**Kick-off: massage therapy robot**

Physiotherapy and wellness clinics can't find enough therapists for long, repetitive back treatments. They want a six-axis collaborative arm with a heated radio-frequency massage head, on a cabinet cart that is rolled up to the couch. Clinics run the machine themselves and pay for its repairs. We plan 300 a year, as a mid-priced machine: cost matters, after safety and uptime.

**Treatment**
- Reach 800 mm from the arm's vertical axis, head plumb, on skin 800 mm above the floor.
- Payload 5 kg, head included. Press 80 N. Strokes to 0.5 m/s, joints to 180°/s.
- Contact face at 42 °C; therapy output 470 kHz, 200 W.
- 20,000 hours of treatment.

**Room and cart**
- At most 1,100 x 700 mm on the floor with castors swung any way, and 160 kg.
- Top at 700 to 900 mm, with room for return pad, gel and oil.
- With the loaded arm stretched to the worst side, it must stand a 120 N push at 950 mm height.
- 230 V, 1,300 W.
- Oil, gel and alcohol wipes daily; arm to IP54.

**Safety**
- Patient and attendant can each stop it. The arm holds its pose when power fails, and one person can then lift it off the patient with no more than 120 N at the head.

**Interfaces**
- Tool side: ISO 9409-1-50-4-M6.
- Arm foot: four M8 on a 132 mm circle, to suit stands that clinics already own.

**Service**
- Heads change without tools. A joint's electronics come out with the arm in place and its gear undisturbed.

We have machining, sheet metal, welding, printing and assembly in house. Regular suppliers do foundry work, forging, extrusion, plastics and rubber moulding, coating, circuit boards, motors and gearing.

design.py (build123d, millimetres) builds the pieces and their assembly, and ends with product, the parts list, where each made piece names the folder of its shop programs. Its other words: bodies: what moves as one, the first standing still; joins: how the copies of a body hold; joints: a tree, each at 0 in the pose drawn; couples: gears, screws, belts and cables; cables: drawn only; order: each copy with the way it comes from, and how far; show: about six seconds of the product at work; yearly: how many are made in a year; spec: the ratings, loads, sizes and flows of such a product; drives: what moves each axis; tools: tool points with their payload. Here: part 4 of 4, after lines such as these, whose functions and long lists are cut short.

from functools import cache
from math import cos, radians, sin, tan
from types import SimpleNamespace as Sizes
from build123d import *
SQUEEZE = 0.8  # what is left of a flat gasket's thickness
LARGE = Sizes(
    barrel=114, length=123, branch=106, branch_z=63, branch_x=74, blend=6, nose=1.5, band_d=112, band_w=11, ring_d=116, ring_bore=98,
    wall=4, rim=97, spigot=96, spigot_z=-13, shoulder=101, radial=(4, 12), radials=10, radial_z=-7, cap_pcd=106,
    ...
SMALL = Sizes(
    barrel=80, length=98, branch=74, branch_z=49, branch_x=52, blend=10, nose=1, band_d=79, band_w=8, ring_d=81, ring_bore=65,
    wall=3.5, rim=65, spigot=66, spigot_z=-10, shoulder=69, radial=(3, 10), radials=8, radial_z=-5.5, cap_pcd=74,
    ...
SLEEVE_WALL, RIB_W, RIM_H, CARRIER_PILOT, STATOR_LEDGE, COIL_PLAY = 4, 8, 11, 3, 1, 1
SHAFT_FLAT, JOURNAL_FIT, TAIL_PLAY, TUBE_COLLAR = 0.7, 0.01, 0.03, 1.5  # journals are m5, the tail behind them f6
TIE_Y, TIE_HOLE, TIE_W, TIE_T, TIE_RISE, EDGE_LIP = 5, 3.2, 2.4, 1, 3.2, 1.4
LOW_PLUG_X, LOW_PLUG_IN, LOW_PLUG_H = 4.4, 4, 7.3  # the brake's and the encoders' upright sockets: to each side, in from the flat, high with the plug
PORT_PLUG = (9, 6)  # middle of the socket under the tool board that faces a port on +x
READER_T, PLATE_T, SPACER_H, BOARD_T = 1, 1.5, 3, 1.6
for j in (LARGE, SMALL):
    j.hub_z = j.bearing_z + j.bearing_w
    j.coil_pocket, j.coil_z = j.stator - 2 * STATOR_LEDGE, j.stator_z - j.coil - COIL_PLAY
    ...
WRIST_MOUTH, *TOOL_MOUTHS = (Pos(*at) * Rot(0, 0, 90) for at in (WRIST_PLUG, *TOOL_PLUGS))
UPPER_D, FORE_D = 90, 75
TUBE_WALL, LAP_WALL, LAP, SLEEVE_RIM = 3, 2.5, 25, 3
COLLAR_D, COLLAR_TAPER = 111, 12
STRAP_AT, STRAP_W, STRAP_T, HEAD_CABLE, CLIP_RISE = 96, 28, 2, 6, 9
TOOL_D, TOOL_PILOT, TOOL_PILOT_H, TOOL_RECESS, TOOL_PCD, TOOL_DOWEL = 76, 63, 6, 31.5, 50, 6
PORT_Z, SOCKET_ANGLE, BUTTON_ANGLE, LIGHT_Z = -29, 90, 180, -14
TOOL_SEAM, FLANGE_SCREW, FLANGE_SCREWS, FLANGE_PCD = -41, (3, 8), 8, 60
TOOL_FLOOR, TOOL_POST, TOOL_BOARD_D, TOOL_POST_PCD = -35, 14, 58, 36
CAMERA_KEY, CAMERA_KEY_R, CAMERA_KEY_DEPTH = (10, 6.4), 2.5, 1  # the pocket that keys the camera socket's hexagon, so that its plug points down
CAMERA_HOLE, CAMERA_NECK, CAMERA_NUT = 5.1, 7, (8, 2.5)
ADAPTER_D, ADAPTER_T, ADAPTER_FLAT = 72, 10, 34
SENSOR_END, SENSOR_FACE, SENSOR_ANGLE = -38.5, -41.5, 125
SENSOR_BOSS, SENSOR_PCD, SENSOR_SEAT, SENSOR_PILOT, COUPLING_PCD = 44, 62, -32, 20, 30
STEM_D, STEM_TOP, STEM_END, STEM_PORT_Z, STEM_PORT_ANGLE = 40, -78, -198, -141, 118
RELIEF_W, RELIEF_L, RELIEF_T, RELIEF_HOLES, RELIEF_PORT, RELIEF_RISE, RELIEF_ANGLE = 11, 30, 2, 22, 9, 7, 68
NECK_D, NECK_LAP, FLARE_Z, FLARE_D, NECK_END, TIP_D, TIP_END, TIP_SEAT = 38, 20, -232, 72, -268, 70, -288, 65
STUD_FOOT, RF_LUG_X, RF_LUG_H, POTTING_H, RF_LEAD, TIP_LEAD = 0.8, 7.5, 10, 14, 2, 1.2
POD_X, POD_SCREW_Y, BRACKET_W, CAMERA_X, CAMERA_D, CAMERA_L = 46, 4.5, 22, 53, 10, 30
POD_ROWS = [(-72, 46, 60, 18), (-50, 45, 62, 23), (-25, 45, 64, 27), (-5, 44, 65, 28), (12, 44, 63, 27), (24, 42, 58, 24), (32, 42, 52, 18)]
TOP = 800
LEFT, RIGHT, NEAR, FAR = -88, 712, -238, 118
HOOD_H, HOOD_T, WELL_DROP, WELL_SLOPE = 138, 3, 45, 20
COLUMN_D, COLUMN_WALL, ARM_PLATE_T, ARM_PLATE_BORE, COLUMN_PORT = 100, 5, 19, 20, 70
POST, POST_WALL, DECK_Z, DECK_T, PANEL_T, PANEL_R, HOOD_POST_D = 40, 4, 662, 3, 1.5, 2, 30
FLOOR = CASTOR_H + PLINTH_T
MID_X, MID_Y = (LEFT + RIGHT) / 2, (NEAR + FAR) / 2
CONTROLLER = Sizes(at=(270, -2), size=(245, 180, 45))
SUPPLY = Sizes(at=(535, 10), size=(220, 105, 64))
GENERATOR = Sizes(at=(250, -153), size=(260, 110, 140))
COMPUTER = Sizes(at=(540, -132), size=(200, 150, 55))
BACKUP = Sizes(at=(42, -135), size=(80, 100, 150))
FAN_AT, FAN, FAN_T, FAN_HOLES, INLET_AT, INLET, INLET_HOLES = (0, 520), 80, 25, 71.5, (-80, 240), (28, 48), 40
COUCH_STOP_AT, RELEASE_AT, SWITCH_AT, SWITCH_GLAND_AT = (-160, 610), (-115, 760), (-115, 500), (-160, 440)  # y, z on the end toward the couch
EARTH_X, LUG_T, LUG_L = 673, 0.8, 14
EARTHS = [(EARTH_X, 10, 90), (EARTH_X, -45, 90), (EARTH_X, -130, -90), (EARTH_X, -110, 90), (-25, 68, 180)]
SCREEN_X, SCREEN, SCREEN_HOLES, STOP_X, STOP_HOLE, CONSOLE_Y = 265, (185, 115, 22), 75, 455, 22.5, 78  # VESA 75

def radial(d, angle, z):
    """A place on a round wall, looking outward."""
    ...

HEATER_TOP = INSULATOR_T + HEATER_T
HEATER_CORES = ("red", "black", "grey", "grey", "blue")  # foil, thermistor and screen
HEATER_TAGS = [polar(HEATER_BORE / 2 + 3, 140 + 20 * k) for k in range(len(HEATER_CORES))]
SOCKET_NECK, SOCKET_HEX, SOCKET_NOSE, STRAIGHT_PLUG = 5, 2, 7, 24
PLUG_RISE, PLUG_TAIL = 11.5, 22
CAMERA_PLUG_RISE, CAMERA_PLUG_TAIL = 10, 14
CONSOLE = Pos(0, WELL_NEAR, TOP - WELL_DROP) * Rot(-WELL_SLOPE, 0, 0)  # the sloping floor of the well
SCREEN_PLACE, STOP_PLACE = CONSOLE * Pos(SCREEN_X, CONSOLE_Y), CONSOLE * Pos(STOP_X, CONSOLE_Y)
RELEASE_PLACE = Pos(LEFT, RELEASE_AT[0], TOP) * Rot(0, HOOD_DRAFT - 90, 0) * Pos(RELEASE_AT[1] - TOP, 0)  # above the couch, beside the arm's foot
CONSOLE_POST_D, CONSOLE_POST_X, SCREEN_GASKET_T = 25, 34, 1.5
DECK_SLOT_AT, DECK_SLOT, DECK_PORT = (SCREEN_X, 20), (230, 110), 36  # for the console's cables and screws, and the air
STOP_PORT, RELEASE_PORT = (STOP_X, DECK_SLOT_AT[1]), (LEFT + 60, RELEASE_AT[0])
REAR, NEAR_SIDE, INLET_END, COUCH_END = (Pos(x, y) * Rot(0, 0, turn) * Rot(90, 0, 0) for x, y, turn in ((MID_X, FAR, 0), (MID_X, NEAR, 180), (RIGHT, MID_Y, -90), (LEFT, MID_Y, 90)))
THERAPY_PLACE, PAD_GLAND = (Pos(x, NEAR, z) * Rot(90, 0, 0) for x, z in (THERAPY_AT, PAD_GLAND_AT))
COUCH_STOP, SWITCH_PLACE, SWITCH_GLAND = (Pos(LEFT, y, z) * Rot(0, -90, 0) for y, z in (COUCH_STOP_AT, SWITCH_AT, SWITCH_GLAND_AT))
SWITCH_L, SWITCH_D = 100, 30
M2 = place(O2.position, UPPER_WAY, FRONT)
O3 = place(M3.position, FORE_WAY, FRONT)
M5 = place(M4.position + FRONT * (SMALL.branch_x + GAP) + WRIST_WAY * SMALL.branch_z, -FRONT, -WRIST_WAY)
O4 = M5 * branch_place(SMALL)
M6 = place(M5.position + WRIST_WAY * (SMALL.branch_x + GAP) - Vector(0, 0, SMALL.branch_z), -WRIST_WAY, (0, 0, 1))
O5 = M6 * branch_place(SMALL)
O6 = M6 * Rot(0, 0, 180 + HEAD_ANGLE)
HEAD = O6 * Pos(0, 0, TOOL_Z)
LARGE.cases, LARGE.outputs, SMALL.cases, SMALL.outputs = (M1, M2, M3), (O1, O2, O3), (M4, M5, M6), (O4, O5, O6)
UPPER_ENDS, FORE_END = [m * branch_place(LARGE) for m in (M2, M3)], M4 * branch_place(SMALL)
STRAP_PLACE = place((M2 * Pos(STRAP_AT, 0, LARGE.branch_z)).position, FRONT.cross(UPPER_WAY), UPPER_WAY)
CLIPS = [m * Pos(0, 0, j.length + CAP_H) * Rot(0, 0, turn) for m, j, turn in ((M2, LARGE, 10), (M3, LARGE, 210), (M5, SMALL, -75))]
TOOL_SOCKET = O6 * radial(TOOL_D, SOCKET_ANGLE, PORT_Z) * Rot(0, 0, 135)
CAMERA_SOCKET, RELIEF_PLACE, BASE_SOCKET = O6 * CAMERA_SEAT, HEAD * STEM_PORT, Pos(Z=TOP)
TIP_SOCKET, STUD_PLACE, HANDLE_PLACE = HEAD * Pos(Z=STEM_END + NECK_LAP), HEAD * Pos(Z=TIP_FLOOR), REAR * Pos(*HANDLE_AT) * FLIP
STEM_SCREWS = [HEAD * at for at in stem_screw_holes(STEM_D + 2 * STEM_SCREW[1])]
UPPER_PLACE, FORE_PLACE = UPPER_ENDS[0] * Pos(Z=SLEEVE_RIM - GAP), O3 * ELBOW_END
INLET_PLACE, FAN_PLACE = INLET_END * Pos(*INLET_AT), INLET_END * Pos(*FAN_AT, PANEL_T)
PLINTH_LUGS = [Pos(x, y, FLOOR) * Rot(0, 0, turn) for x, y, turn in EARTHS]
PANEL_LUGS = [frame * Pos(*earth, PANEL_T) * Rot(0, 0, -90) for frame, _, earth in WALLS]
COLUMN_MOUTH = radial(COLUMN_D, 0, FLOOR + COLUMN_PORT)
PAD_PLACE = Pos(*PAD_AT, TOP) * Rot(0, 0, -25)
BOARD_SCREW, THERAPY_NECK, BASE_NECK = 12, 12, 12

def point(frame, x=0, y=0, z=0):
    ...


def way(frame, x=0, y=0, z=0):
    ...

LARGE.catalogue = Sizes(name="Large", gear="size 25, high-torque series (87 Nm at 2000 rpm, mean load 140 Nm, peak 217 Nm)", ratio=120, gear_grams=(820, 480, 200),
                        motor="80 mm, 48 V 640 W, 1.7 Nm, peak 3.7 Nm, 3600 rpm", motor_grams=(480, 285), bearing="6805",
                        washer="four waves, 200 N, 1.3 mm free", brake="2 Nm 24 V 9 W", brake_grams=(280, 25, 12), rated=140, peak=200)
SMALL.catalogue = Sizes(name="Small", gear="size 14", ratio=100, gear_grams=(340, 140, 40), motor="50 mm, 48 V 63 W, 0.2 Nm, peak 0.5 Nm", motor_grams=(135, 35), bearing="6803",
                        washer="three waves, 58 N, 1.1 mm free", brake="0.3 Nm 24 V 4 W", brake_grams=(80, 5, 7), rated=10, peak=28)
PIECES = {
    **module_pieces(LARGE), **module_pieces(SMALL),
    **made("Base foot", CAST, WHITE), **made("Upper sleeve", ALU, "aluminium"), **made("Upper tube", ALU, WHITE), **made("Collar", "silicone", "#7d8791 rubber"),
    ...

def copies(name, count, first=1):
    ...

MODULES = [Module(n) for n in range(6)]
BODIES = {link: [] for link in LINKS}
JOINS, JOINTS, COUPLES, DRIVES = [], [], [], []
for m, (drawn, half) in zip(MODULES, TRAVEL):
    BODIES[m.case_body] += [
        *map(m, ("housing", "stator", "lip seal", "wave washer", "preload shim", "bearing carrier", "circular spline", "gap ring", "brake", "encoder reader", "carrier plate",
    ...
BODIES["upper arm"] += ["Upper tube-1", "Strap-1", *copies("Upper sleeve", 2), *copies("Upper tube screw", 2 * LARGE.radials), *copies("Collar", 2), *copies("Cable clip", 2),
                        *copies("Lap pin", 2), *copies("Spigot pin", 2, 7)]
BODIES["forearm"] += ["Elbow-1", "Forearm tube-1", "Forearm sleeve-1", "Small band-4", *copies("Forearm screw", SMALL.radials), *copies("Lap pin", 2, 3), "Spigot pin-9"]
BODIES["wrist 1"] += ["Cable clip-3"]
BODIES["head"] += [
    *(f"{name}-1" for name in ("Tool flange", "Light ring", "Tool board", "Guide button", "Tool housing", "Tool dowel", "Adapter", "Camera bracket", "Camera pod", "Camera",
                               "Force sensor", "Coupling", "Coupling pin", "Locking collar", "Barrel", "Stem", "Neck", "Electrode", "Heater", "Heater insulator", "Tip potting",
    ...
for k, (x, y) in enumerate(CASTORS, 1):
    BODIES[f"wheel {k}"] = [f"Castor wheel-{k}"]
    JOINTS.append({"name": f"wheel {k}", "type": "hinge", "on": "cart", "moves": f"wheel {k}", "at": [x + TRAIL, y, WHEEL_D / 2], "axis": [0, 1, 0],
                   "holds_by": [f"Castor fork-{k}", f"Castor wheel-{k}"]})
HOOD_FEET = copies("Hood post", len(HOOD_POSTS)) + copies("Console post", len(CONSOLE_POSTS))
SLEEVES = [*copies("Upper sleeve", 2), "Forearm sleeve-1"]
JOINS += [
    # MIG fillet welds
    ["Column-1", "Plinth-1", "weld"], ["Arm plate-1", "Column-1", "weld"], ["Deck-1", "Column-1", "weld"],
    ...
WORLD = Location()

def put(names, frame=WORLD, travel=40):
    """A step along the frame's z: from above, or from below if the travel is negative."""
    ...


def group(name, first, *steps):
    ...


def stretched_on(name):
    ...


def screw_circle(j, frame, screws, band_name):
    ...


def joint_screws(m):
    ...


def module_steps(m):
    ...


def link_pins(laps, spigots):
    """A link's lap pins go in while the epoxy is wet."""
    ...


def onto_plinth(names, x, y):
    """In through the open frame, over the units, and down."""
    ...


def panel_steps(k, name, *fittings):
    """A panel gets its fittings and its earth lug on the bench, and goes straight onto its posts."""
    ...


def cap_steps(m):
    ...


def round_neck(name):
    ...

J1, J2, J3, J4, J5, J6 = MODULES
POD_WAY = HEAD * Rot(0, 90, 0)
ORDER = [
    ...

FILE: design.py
    *(onto_plinth([f"Earth {what}-{k}"], x - MID_X, 0) for k, (x, _, _) in enumerate(EARTHS, 1) for what in ("lug", "screw")),
    put("Column grommet-1", COLUMN_MOUTH, 20), put("Base socket-1"),
    # the deck is the jig: its holes place the posts, and its brim the hood that is cemented onto them
    put(HOOD_FEET), put(copies("Hood screw", len(HOOD_FEET)), travel=-30),
    group("hood", "Hood-1", put("Screen gasket-1", CONSOLE, 60), put(["Touch screen-1", "Stop button-1"], CONSOLE, 60),
          put(copies("Screen screw", 4), CONSOLE, -20), put("Stop button nut-1", CONSOLE, -50),
          put("Release button-1", RELEASE_PLACE, 50), {"put": ["Stop button nut-3"], "path": [[-50 * v for v in way(RELEASE_PLACE, z=1)], [0, 0, -HOOD_H]]}),
    put("@hood", travel=200), {"put": ["Caulk bead-1"], "in_place": "poured"},
    *panel_steps(1, "Side panel", put(copies("Panel rib", 2, 3), NEAR_SIDE), put(["Cable gland-1", "Therapy socket-1"], NEAR_SIDE, -40),
                 put(["Gland nut-1", "Therapy socket nut-1"], NEAR_SIDE)),
    *panel_steps(2, "Inlet panel", put("Fan-1", INLET_END), put(copies("Fan screw", 4), INLET_END, -40), put(copies("Fan nut", 4), INLET_END),
                 put("Mains inlet-1", INLET_END, -60), put(copies("Inlet screw", 2), INLET_END, -20), put(copies("Inlet nut", 2), INLET_END, 60)),
    *panel_steps(3, "Couch panel", put(["Cable gland-2", "Stop button-2"], COUCH_END, -50), put(["Gland nut-2", "Stop button nut-2"], COUCH_END, 50)),
    # all wiring is done through the open back, before the service panel goes on
    *panel_steps(0, "Service panel", put(copies("Panel rib", 2), REAR), put("Panel handle-1", REAR, -20), put(copies("Handle screw", 2), REAR)),
    put(copies("Foot dowel", 2)), put("Base foot-1"), put(copies("Foot bolt", 4), travel=110), put("Base plug-1", travel=110),
    *(step for m in MODULES for step in module_steps(m)),
    put("@J1"), *joint_screws(J1), put("@J2", M2), *joint_screws(J2),
    group("upper tube", "Upper tube-1", *(put(sleeve, end, -40) for sleeve, end in zip(SLEEVES, UPPER_ENDS)), *link_pins((1, 2), (7, 8))),
    put("@upper tube", UPPER_ENDS[0]), *screw_circle(LARGE, UPPER_ENDS[0], copies("Upper tube screw", LARGE.radials), "Collar-1"),
    put("@J3", UPPER_ENDS[0]), *screw_circle(LARGE, UPPER_ENDS[1], copies("Upper tube screw", LARGE.radials, LARGE.radials + 1), "Collar-2"),
    group("forearm", "Forearm tube-1", put("Elbow-1", FORE_END), put("Forearm sleeve-1", FORE_END, -40), *link_pins((3, 4), (9,))),
    put("@forearm", O3, -30), *joint_screws(J3),
    put("@J4", FORE_END, -30), *screw_circle(SMALL, FORE_END, copies("Forearm screw", SMALL.radials), "Small band-4"),
    put("@J5", O4, -30), *joint_screws(J4), put("@J6", O5, -30), *joint_screws(J5),
    group("tool flange", "Tool housing-1", put("Flange pin-1", travel=-20), put("Tool flange-1", travel=-20), put(copies("Flange screw", FLANGE_SCREWS), travel=-20),
          put("M8 socket-1", TOOL_SOCKET), put("Guide button-1", POD_WAY, -20), put("Camera socket-1", POD_WAY),
          {"put": ["Camera socket nut-1"], "path": [[-10 * v for v in way(POD_WAY, z=1)], [0, 0, 50]]},
          put(copies("Tool standoff", 2), travel=50), put("Tool board-1"), put(copies("Tool board screw", 2))),
    put("@tool flange", travel=-30), *joint_screws(J6), stretched_on("Light ring-1"),
    *(step for m in MODULES for step in cap_steps(m)),
    group("adapter", "Adapter-1", put("Tool dowel-1")), put("@adapter", travel=-30), put(copies("Adapter screw", 4), travel=-30),
    put("Force sensor-1", travel=-20), put(copies("Sensor screw", 4), travel=-50),
    group("coupling", "Coupling-1", put("Coupling pin-1", travel=-30)), put("@coupling", travel=-20), put(copies("Coupling screw", 4), travel=-40),
    group("camera", "Camera pod-1", put("Camera-1", travel=-40)), group("bracket", "Camera bracket-1", put(copies("Pod pin", 2), POD_WAY)),
    put("@bracket", POD_WAY), put("Camera plug-1", POD_WAY), put("@camera", POD_WAY), put(copies("Pod screw", 2), POD_WAY),
    group("neck", "Neck-1", *round_neck("Neck insert")),
    group("handpiece", "Electrode-1", put("Electrode stud-1"), put("Heater insulator-1"), put("Heater-1"), put("Electrode lug-1"), put("Electrode nut-1"), put("@neck"),
          {"put": ["Tip potting-1"], "in_place": "poured"}, put("Tip socket-1"), put("Tip plug-1"), put("Stem-1", travel=60), *round_neck("Neck screw"),
          put("Strain relief-1", RELIEF_PLACE), put(copies("Relief screw", 2), RELIEF_PLACE)),
    put("Barrel-1", travel=-20), put("Locking collar-1", travel=-90), put("@handpiece", travel=-60), put("Stem set screw-1", STEM_SCREWS[0]), put("Stem clamp screw-1", STEM_SCREWS[1]),
    put("M8 plug-1", TOOL_SOCKET), put("Therapy plug-1", THERAPY_PLACE), put("Patient switch-1", SWITCH_PLACE),
    *(put(clip, at, 10) for clip, at in zip(copies("Cable clip", 3), CLIPS)), {"put": ["Strap-1"], "in_place": "wound"},
    put(["Return pad-1", "Gel bottle-1", "Oil bottle-1"], travel=10)]


# ================================================================ cables
BUS_D, BRAKE_LEAD, RIBBON, PLUG_H, PLUG_L, LANE, BEND = 2.5, 0.8, 0.6, 2.5, 8, 2.7, 8
CORES = {-1: "black", 0: "red", 1: "green"}  # the harness's three lanes: 0 V, 48 V and the bus
SLACK_R = 30
X, Y, Z = Vector(1, 0, 0), Vector(0, 1, 0), Vector(0, 0, 1)


def via(body, frame, at, heading):
    return [body, point(frame, *at), way(frame, *heading)]


def backward(path):
    return [[body, at, [-v for v in heading]] for body, at, heading in path[::-1]]


def cable(d, colour, *path):
    return {"d": d, "finish": "black rubber" if colour == "black" else f"{colour} plastic", "through": list(path)}

def contact(j, mouths, core):
    """Where a core leaves its contact, along x, seen from the board's top."""
    if core > 0:
        return mouths[1] * Pos(Z=PLUG_H)
    return mouths[0] * Pos(-j.plug_in, -j.minus_side * (core + 0.5) * j.power_pitch, PLUG_H)


def from_plug(body, frame, length=0):
    """From a contact straight through its plug."""
    return [via(body, frame, (x, 0, 0), X) for x in sorted({0, length})]


def bore_path(m, core):
    """From the drive board's socket under the tie and down the cable tube, to the output flange. J3 feeds the wrist from its fused socket."""
    j, y, z, top = m.j, core * LANE, TIE_RISE - BUS_D / 2, m.case * Pos(Z=m.j.board_z + BOARD_T)
    if m is J3 and core <= 0:
        plug = from_plug(m.case_body, top * contact(SMALL, [WRIST_MOUTH], core), SMALL.plug_in + PLUG_L)
    else:
        plug = from_plug(m.case_body, top * contact(j, j.bore_mouths, core))
    return [*plug, via(m.case_body, top, (j.tie_x + TIE_W, y, z), X), via(m.case_body, top, (1.5, y, z - BEND), -Z), via(m.output_body, m.case, (0, y, j.flange_z - TUBE_COLLAR), -Z)]


def branch_path(m, core):
    """From the drive board's socket through the bay, down beside the stator sleeve and into the branch."""
    j, y, on = m.j, core * LANE, lambda at, heading: via(m.case_body, m.case, at, heading)
    pin, bay, window = Pos(Z=j.board_z + BOARD_T) * contact(j, j.bay_mouths, core), j.rim / 2 - 3, j.stator / 2 + SLEEVE_WALL + 3
    _, across, z = pin.position
    if j is LARGE:
        plug = [*from_plug(m.case_body, m.case * pin), on((bay - BEND, across, z), X), on((bay, 0.7 * across, z - BEND), -Z)]
    elif core > 0:
        plug = [*from_plug(m.case_body, m.case * pin), on((bay - 3, 1, z - BEND), (0.2, 0, -1))]
    else:
        turn = j.bay_plugs[0][1] - PLUG_L - BEND + 2
        plug = [*from_plug(m.case_body, m.case * pin, j.plug_in + PLUG_L + 2 * core), on((bay - BEND - 1, turn - 2 * core, z), X), on((bay - 2, turn + 1 - 2 * core, z - BEND), -Z)]
    return [*plug, on((window, y, j.branch_z + 12), -Z), on((window + 12, y, j.branch_z), X)]


def harness(core):
    """One lane from the controller to the base's socket, and from its plug, with a turn of slack in the foot, from board to board to the tool."""
    rise, x0, y = FLOOR + COLUMN_PORT, CONTROLLER.at[0] - CONTROLLER.size[0] / 2, core * LANE
    cart = lambda at, heading, turn=0: via("cart", Rot(0, 0, turn), at, heading)
    coil = [cart((SLACK_R + y, 0, TOP + STRAIGHT_PLUG + 14 + 4 * k), (0, 1, 0.1), 90 * k) for k in range(5)]
    tool = O6 * Pos(Z=TOOL_FLOOR + TOOL_POST + BOARD_T) * contact(SMALL, TOOL_MOUTHS, core)
    runs = [
        [cart((x0, 12 * core, FLOOR + 25), -X), cart((COLUMN_D / 2 + 5, y, rise), -X), cart((COLUMN_D / 2 - 10, y, rise), -X), cart((0, y, rise + 40), Z), cart((0, y, TOP - BASE_NECK), Z)],
        [cart((0, y, TOP + STRAIGHT_PLUG), Z), *coil, *backward(bore_path(J1, core))],
        branch_path(J1, core) + backward(bore_path(J2, core))[1:],
        branch_path(J2, core) + backward(branch_path(J3, core)),
        [*bore_path(J3, core), via("forearm", FORE_PLACE, (0, y, 0), Z), *backward(branch_path(J4, core))],
        bore_path(J4, core)[:-1] + backward(branch_path(J5, core)),
        bore_path(J5, core)[:-1] + backward(branch_path(J6, core)),
        [*bore_path(J6, core), *backward(from_plug("head", tool))]]
    return [cable(BUS_D if core > 0 else (LARGE if k < 4 else SMALL).power_d, CORES[core], *run) for k, run in enumerate(runs)]


def module_leads(m):
    """Motor, brake and encoder leads come up past the drive board's flats. The motor's run in over the board to their socket;
    the others hang in a loop, which lets their plugs be lifted, and arch into theirs from above."""
    j, on = m.j, lambda at, heading: via(m.case_body, m.case, at, heading)
    r, edge, gap, top = j.stator / 2 - j.motor_lead_d / 2 - 1, j.scallop_at - j.scallop_d / 2, j.board_flat + 2 * j.motor_lead_d, j.board_z + BOARD_T
    (plug_x, mouth), bend, rise, socket_y = j.motor_plug, 3 * j.motor_lead_d, -j.board_flat - 1, LOW_PLUG_IN - j.board_flat
    over = lambda x: [on((x, gap, top + 2 - bend), Z), on((x, gap - bend, top + 2), -Y), on((x, mouth - 3, top + 2), -Y)]
    turn = (socket_y - rise) / 2
    arch = lambda x, low: [on((x, rise + turn, low), -Y), on((x, rise, low + turn), Z), on((x, rise, top + LOW_PLUG_H), Z), on((x, rise + turn, top + LOW_PLUG_H + turn), Y),
                           on((x, socket_y, top + LOW_PLUG_H), -Z), on((x, socket_y, top + 2), -Z)]
    phases = [(k * (j.motor_lead_d + 0.2), plug_x + k * j.motor_pitch) for k in (-1, 0, 1)]
    return [*(cable(j.motor_lead_d, "blue", on((x, r - 1, j.coil_top - 0.5), Z), on((x, j.brake_d / 2 + j.motor_lead_d, j.brake_z + 2), Z), *over(pin)) for x, pin in phases),
            *(cable(BRAKE_LEAD, "white", on((x, 1 - j.brake_d / 2, j.brake_top - 2), (0, -1, -2)), *arch(x, j.brake_top - 5)) for x in (LOW_PLUG_X - 0.6, LOW_PLUG_X + 0.6)),
            cable(RIBBON, "grey", on((-LOW_PLUG_X, -edge, j.reader_z + READER_T / 2), -Y), *arch(-LOW_PLUG_X, j.reader_z - 3))]


def top_of(unit, x=0, y=0):
    return via("cart", Pos(*unit.at, FLOOR + unit.size[2]), (x, y, 0), Z)


def lead(d, colour, start, *between, end):
    return cable(d, colour, start, *between, *backward([end]))


def jumper(d, colour, start, end):
    """An arch from one unit's top to another's."""
    a, b = Vector(*start[1]), Vector(*end[1])
    crown = ((a.X + b.X) / 2, (a.Y + b.Y) / 2, max(a.Z, b.Z) + 60)
    return lead(d, colour, start, via("cart", WORLD, crown, (b.X - a.X, b.Y - a.Y, 0)), end=end)


def through_deck(x):
    return via("cart", WORLD, (x, DECK_SLOT_AT[1], DECK_Z - 10), Z)


def bight(frame, reach, drop, out):
    """A hanging bight, which pays out as J1 turns or the pad is laid on, up to its plug or gland in the near side."""
    return [via("cart", frame, (-reach, -drop, out), X), via("cart", frame, (0, -60, 60), Y), via("cart", frame, (0, 0, STRAIGHT_PLUG), -Z)]


def to_generator(frame, x):
    return [via("cart", frame, (0, 0, -THERAPY_NECK), -Z), via("cart", frame, (0, -60, -60), -Y), *backward([top_of(GENERATOR, x, -10)])]


def to_controller(frame, depth, x):
    """From a fitting in the end toward the couch, past the column."""
    z = frame.position.Z
    return [via("cart", frame, (0, 0, -depth), -Z), via("cart", WORLD, (20, -95, z - 25), (1, 0, -0.6)), *backward([top_of(CONTROLLER, x, -60)])]


def through_clip(body, k):
    return [via(body, CLIPS[k], (x, 0, CLIP_RISE), X) for x in (-8, 8)]


def tool_lead(angle, r, y=0):
    """From a socket's contact under the tool board out to a port in the wall."""
    on, z = (lambda at, heading: via("head", O6 * Rot(0, 0, angle) * Pos(0, y), at, heading)), TOOL_FLOOR + TOOL_POST - 1
    x0, y0 = PORT_PLUG
    return [on((x0 - 2, y0, z), X), on((x0 + 3, y0, z), X), on((22, y0 - 1, PORT_Z + 2), (1, -0.4, -0.4)), on((r, 0, PORT_Z), X)]


def tip_leads(d, colour, y, tag, tag_z):
    """One core of the head's cable, with a loop that lets the tip's plug hang out of the stem; and its lead on from the tip's socket."""
    on, top = (lambda x, z, heading: via("head", HEAD * Rot(0, 0, STEM_PORT_ANGLE), (x, y, z), heading)), STEM_END + NECK_LAP
    return [cable(d, colour, on(STEM_D / 2 - TUBE_WALL - 1, STEM_PORT_Z, -X), on(9, STEM_PORT_Z + 7, Z), on(9, STEM_PORT_Z + 25, Z), on(1, STEM_PORT_Z + 33, -X),
                  on(-7, STEM_PORT_Z + 25, -Z), on(0, top + STRAIGHT_PLUG, -Z)),
            cable(d, colour, on(0, top - SOCKET_NECK, -Z), on(0, FLARE_Z - 8, -Z), *(via("head", STUD_PLACE, (*tag, z), -Z) for z in (POTTING_H + 1, tag_z)))]


INLET_TAGS = [via("cart", INLET_PLACE, (x, 0, 50), Z) for x in (-8, 0, 8)]
LUG_ENDS = [via("cart", lug, (LUG_L, 0, 2.2), (1, 0, 0.1)) for lug in PLINTH_LUGS + PANEL_LUGS]
ON_TUBE = (UPPER_D + HEAD_CABLE) / 2 + 0.2
# Rails: 230 V 6 A from the inlet, behind its fuses and switch, by three-core cords to supply and generator.
#   Earth goes to a screw of its own in the welded frame, and from four more to the steel panels.
#   48 V 21 A from the supply to the controller alone, where the backup supply takes over, with 10 A, if the mains fail.
#   The controller feeds the computer (1 A, fuse 2 A) and the fan (0.1 A, fuse 0.5 A), and three rails up the arm, through the base's plug:
#   - drives, 48 V, behind the contactor and an electronic breaker (15 A lasting, 20 A for 2 s): red and black 1.5 mm2, XT30 plugs (15 A, 30 A briefly), to J1, J2 and J3.
#     The arm draws about 6 A at work, and one large joint at full speed 14 A at rated and 20 A at peak torque; the controller plans its moves within the breaker's limits.
#     From a T7A fuse on J3's board on to J4, J5, J6 and the tool: 0.75 mm2, Micro-Fit plugs (10.5 A); these take 5.4 A rated, and 10 A for 2 s with all three at their peak.
#   - brakes, 48 V 0.8 A, fuse 1 A, through both channels of the safety relay: a core of the green bus cable. A motor that generates can't feed it.
#   - release, 24 V 1.6 A, fuse 2 A, through a break contact of the contactor and the release button: another core of that cable, on 3 A contacts as far as J3;
#     0.5 A go on to the wrist. All three return by the black core, which isn't switched.
#   Each drive board makes its own 3.3 V; the tool board, behind a 1.5 A fuse, makes 24 V 1.5 A (1 A a socket) and 3.3 V.
# Each motor: its board's six MOSFETs, by the three blue leads (large 1.5 mm2, 14 A, 20 A for 2 s, on an MR30 plug of 15 and 30 A; small 2 A, 5 A peak, on two 3 A contacts a phase).
# Each brake: the brake rail and its board's low-side switch, pulsed to 24 V, by the two white leads.
# Each pair of encoders: its board's SPI input, by the grey ribbon. Bus: CAN FD, a pair in the green cable, ended by 120 ohms on the tool board; each node has a 30 ppm crystal.
# Force sensor: the M8 socket. Camera: the M5 socket. These, the guide button and the light: the tool board.
# Both stop buttons and the patient's switch: two channels each to the safety relay. Any of them, or a mains failure, opens the generator's interlock at once;
#   the controller ends the stroke and draws the head 50 mm back off the skin; after one second the relay's delayed contacts drop the contactor and the brake rail.
# Release button: while it is held, after a stop or without mains, all six brakes open, with the boards dead, and about 100 N at the head lift the arm.
#   The large boards short their motors meanwhile, so that an arm that is let go sinks slowly; with the button let go, it is braked.
# Electrode (1.5 kV core, on the stud), heater (24 V 0.6 A) and thermistor: the generator, by the therapy plug, the black outer cable and the tip's plug; the current returns by the pad.
#   The heater's screen has a core of its own, which leads what passes the ceramic (50 pF, 30 mA) back to the generator, past the thermistor.
# Screen: 12 V and video from the computer.
CABLES = [
    *(c for core in CORES for c in harness(core)), *(c for m in MODULES for c in module_leads(m)),
    lead(6, "brown", INLET_TAGS[1], end=top_of(SUPPLY, 60, 10)),
    lead(6, "brown", INLET_TAGS[2], via("cart", WORLD, (470, -70, 320), (-1, -0.5, 0)), end=top_of(GENERATOR, 100, 30)),
    lead(3, "yellow", INLET_TAGS[0], via("cart", WORLD, (640, 48, 225), (0, 1, -1)), via("cart", WORLD, (EARTH_X, 58, 155), -Z), end=LUG_ENDS[0]),
    lead(3, "yellow", LUG_ENDS[5], via("cart", WORLD, (600, 65, 340), (-1, -0.5, -0.3)), via("cart", WORLD, (490, 60, 400), Z), via("cart", WORLD, (580, 30, 470), (1, -0.5, 0)),
         via("cart", WORLD, (EARTH_X, -12, 360), -Z), via("cart", WORLD, (EARTH_X, -10, 150), -Z), end=LUG_ENDS[1]),
    lead(3, "yellow", LUG_ENDS[6], via("cart", WORLD, (645, -190, 205), (1, 0.8, -0.4)), via("cart", WORLD, (EARTH_X, -175, 155), -Z), end=LUG_ENDS[2]),
    lead(3, "yellow", LUG_ENDS[7], via("cart", WORLD, (EARTH_X, -65, 155), -Z), end=LUG_ENDS[3]),
    lead(3, "yellow", LUG_ENDS[8], via("cart", WORLD, (-62, 62, 155), (0, 0.3, -1)), end=LUG_ENDS[4]),
    jumper(6, "red", top_of(BACKUP, 20, 25), top_of(CONTROLLER, -105, -25)),
    jumper(6, "red", top_of(SUPPLY, -90, 20), top_of(CONTROLLER, 90, 20)), jumper(4, "red", top_of(CONTROLLER, 105, -30), top_of(COMPUTER, -60, 30)),
    jumper(5, "blue", top_of(COMPUTER, -85, 50), top_of(CONTROLLER, 100, -60)), jumper(4, "grey", top_of(CONTROLLER, 0, -40), top_of(GENERATOR, 20, 30)),
    *(lead(1.5, colour, top_of(CONTROLLER, 105 + x, 65), end=via("cart", FAN_PLACE, (x, -FAN / 2, FAN_T / 2), -Y)) for colour, x in (("red", -2), ("black", 2))),
    lead(5, "yellow", top_of(CONTROLLER, 60, 50), through_deck(STOP_X), end=via("cart", STOP_PLACE, (0, 0, -40), -Z)),
    cable(5, "yellow", *to_controller(COUCH_STOP, 40, -60)),
    lead(4, "grey", via("cart", RELEASE_PLACE, (0, 0, -40), -Z), via("cart", WORLD, (*RELEASE_PORT, RELEASE_AT[1] - 30), -Z), via("cart", WORLD, (*RELEASE_PORT, DECK_Z - 10), -Z),
         end=top_of(CONTROLLER, -80, -60)),
    cable(5, "grey", via("cart", SWITCH_PLACE, (0, 0, SWITCH_D / 2), -X), via("cart", SWITCH_GLAND, (-120, 22, 45), -Y), via("cart", SWITCH_GLAND, (-40, 0, 50), X),
          via("cart", SWITCH_GLAND, (0, 0, 23), -Z), *to_controller(SWITCH_GLAND, 9, -100)),
    lead(6, "black", top_of(COMPUTER, -30, 0), through_deck(SCREEN_X), end=via("cart", SCREEN_PLACE, (0, 0, SQUEEZE * SCREEN_GASKET_T), -Z)),
    *(cable(0.8, colour, *tool_lead(SOCKET_ANGLE, TOOL_D / 2 - 5, k - 1.5)) for k, colour in enumerate(("red", "black", "green", "white"))),
    *(cable(0.8, "white", *tool_lead(BUTTON_ANGLE, TOOL_D / 2 - 8, y)) for y in (-0.5, 0.5)),
    *(c for k, (colour, tag) in enumerate(zip(HEATER_CORES, HEATER_TAGS)) for c in tip_leads(TIP_LEAD, colour, 1.25 * k - 3.6, tag, HEATER_TOP)),
    *tip_leads(RF_LEAD, "white", 3.1, (RF_LUG_X, 0), STUD_FOOT + RF_LUG_H),
    cable(2, "white", *tool_lead(0, TOOL_D / 2 - CAMERA_KEY_DEPTH - CAMERA_NECK)),
    cable(2, "white", via("head", CAMERA_SOCKET, (CAMERA_PLUG_TAIL, 0, CAMERA_PLUG_RISE), X), via("head", HEAD, (CAMERA_X, 0, -2 * ADAPTER_T), -Z),
          via("head", HEAD, (CAMERA_X, 0, POD_ROWS[0][0] + CAMERA_L), -Z)),
    cable(5, "black", via("head", TOOL_SOCKET, (PLUG_TAIL, 0, PLUG_RISE), X), via("head", HEAD, (-40, 49, 47), -X), via("head", HEAD, (-63, 52, 12), -Z),
          via("head", HEAD, (-46, 50, -24), (1, -0.5, -0.8)), via("head", HEAD * radial(ADAPTER_D, SENSOR_ANGLE, SENSOR_SEAT - 2), (0, 0, 0), -Z)),
    cable(HEAD_CABLE, "black", *to_generator(THERAPY_PLACE, -80)),
    cable(HEAD_CABLE, "black", *backward(bight(THERAPY_PLACE, 80, 330, 50)), via("cart", WORLD, (0, NEAR - 35, 330), Z), via("cart", WORLD, (0, NEAR - 25, TOP + 20), Z),
          *through_clip("upper arm", 0), via("upper arm", STRAP_PLACE, (0, COLLAR_D / 2 + 7, -28), (0, -0.4, 1)),
          via("upper arm", STRAP_PLACE, (0, ON_TUBE, 2), Z), via("upper arm", STRAP_PLACE, (0, ON_TUBE, STRAP_W), Z), via("upper arm", STRAP_PLACE, (4, 58, 235), (0, 0.15, 1)),
          *through_clip("upper arm", 1), via("forearm", O3, (70, -42, 128), (1, -0.2, -0.3)), via("forearm", O3, (250, -52, 72), (1, -0.1, -0.4)),
          via("forearm", O3, (312, -52, 40), (1, 0.2, -0.5)), *through_clip("wrist 1", 2), via("wrist 1", M5, (-18, -175, 155), -Y), via("wrist 2", M6, (100, -20, -205), -X),
          via("head", RELIEF_PLACE * Rot(0, 0, RELIEF_ANGLE), (PLUG_TAIL, 0, RELIEF_RISE), -X)),
    cable(4, "black", via("cart", PAD_PLACE, (-86, 0, 14), (-1, 0.3, 0.2)), via("cart", WORLD, (LEFT + 5, -85, TOP + 14), (-1, 0.3, -0.2)),
          via("cart", WORLD, (LEFT - 22, -80, TOP - 60), -Z), via("cart", WORLD, (LEFT - 15, -80, 380), -Z), via("cart", WORLD, (LEFT - 15, NEAR - 15, 200), (0.4, -1, -0.3)),
          *bight(PAD_GLAND, 180, 380, 65), *to_generator(PAD_GLAND, -10))]


def reach(base, shoulder, elbow, tilt=0, twist=0, seconds=1.0):
    return {"move": {"J1": base, "J2": shoulder, "J3": elbow, "J4": shoulder + elbow, "J5": tilt, "J6": twist}, "seconds": seconds}


product = {
    "name": "Massage therapy robot",
    "yearly": 300,
    "pieces": PIECES, "bodies": BODIES, "joins": JOINS, "joints": JOINTS, "couples": COUPLES, "drives": DRIVES,
    # the head's 1.5 kg counts against the arm's 5 kg in use; here the 5 kg come on top of it
    "tools": [{"on": "Tool flange-1", "at": point(HEAD), "payload_kg": 5}],
    "cables": CABLES,
    "order": ORDER,
    "show": [reach(0, 62, -38, seconds=1.4), reach(0, 76, -26, seconds=0.7), reach(28, 84, -38, 18, 70), reach(0, 98, -62, 0, 0, 0.8), reach(-28, 84, -38, -18, -110),
             reach(0, 62, -38, seconds=0.8), reach(0, 0, 0, seconds=1.3)],
    # 80 N is the press on a point, and the stroke on oiled skin (9 Nm at J4); where the sensor reads more drag, the controller eases the press
    "spec": {"grams": 130000, "volts": 230, "watts": 1300, "hot": {"Heater-1": 42, "Heater insulator-1": 42}, "mates": [["Tool flange-1", "PCD 50"], ["Base foot-1", "PCD 132"]],
             "loads": [{"on": "Electrode-1", "newtons": 80, "way": [0, 0, 1], "at": point(HEAD, z=TIP_END)}]},
}
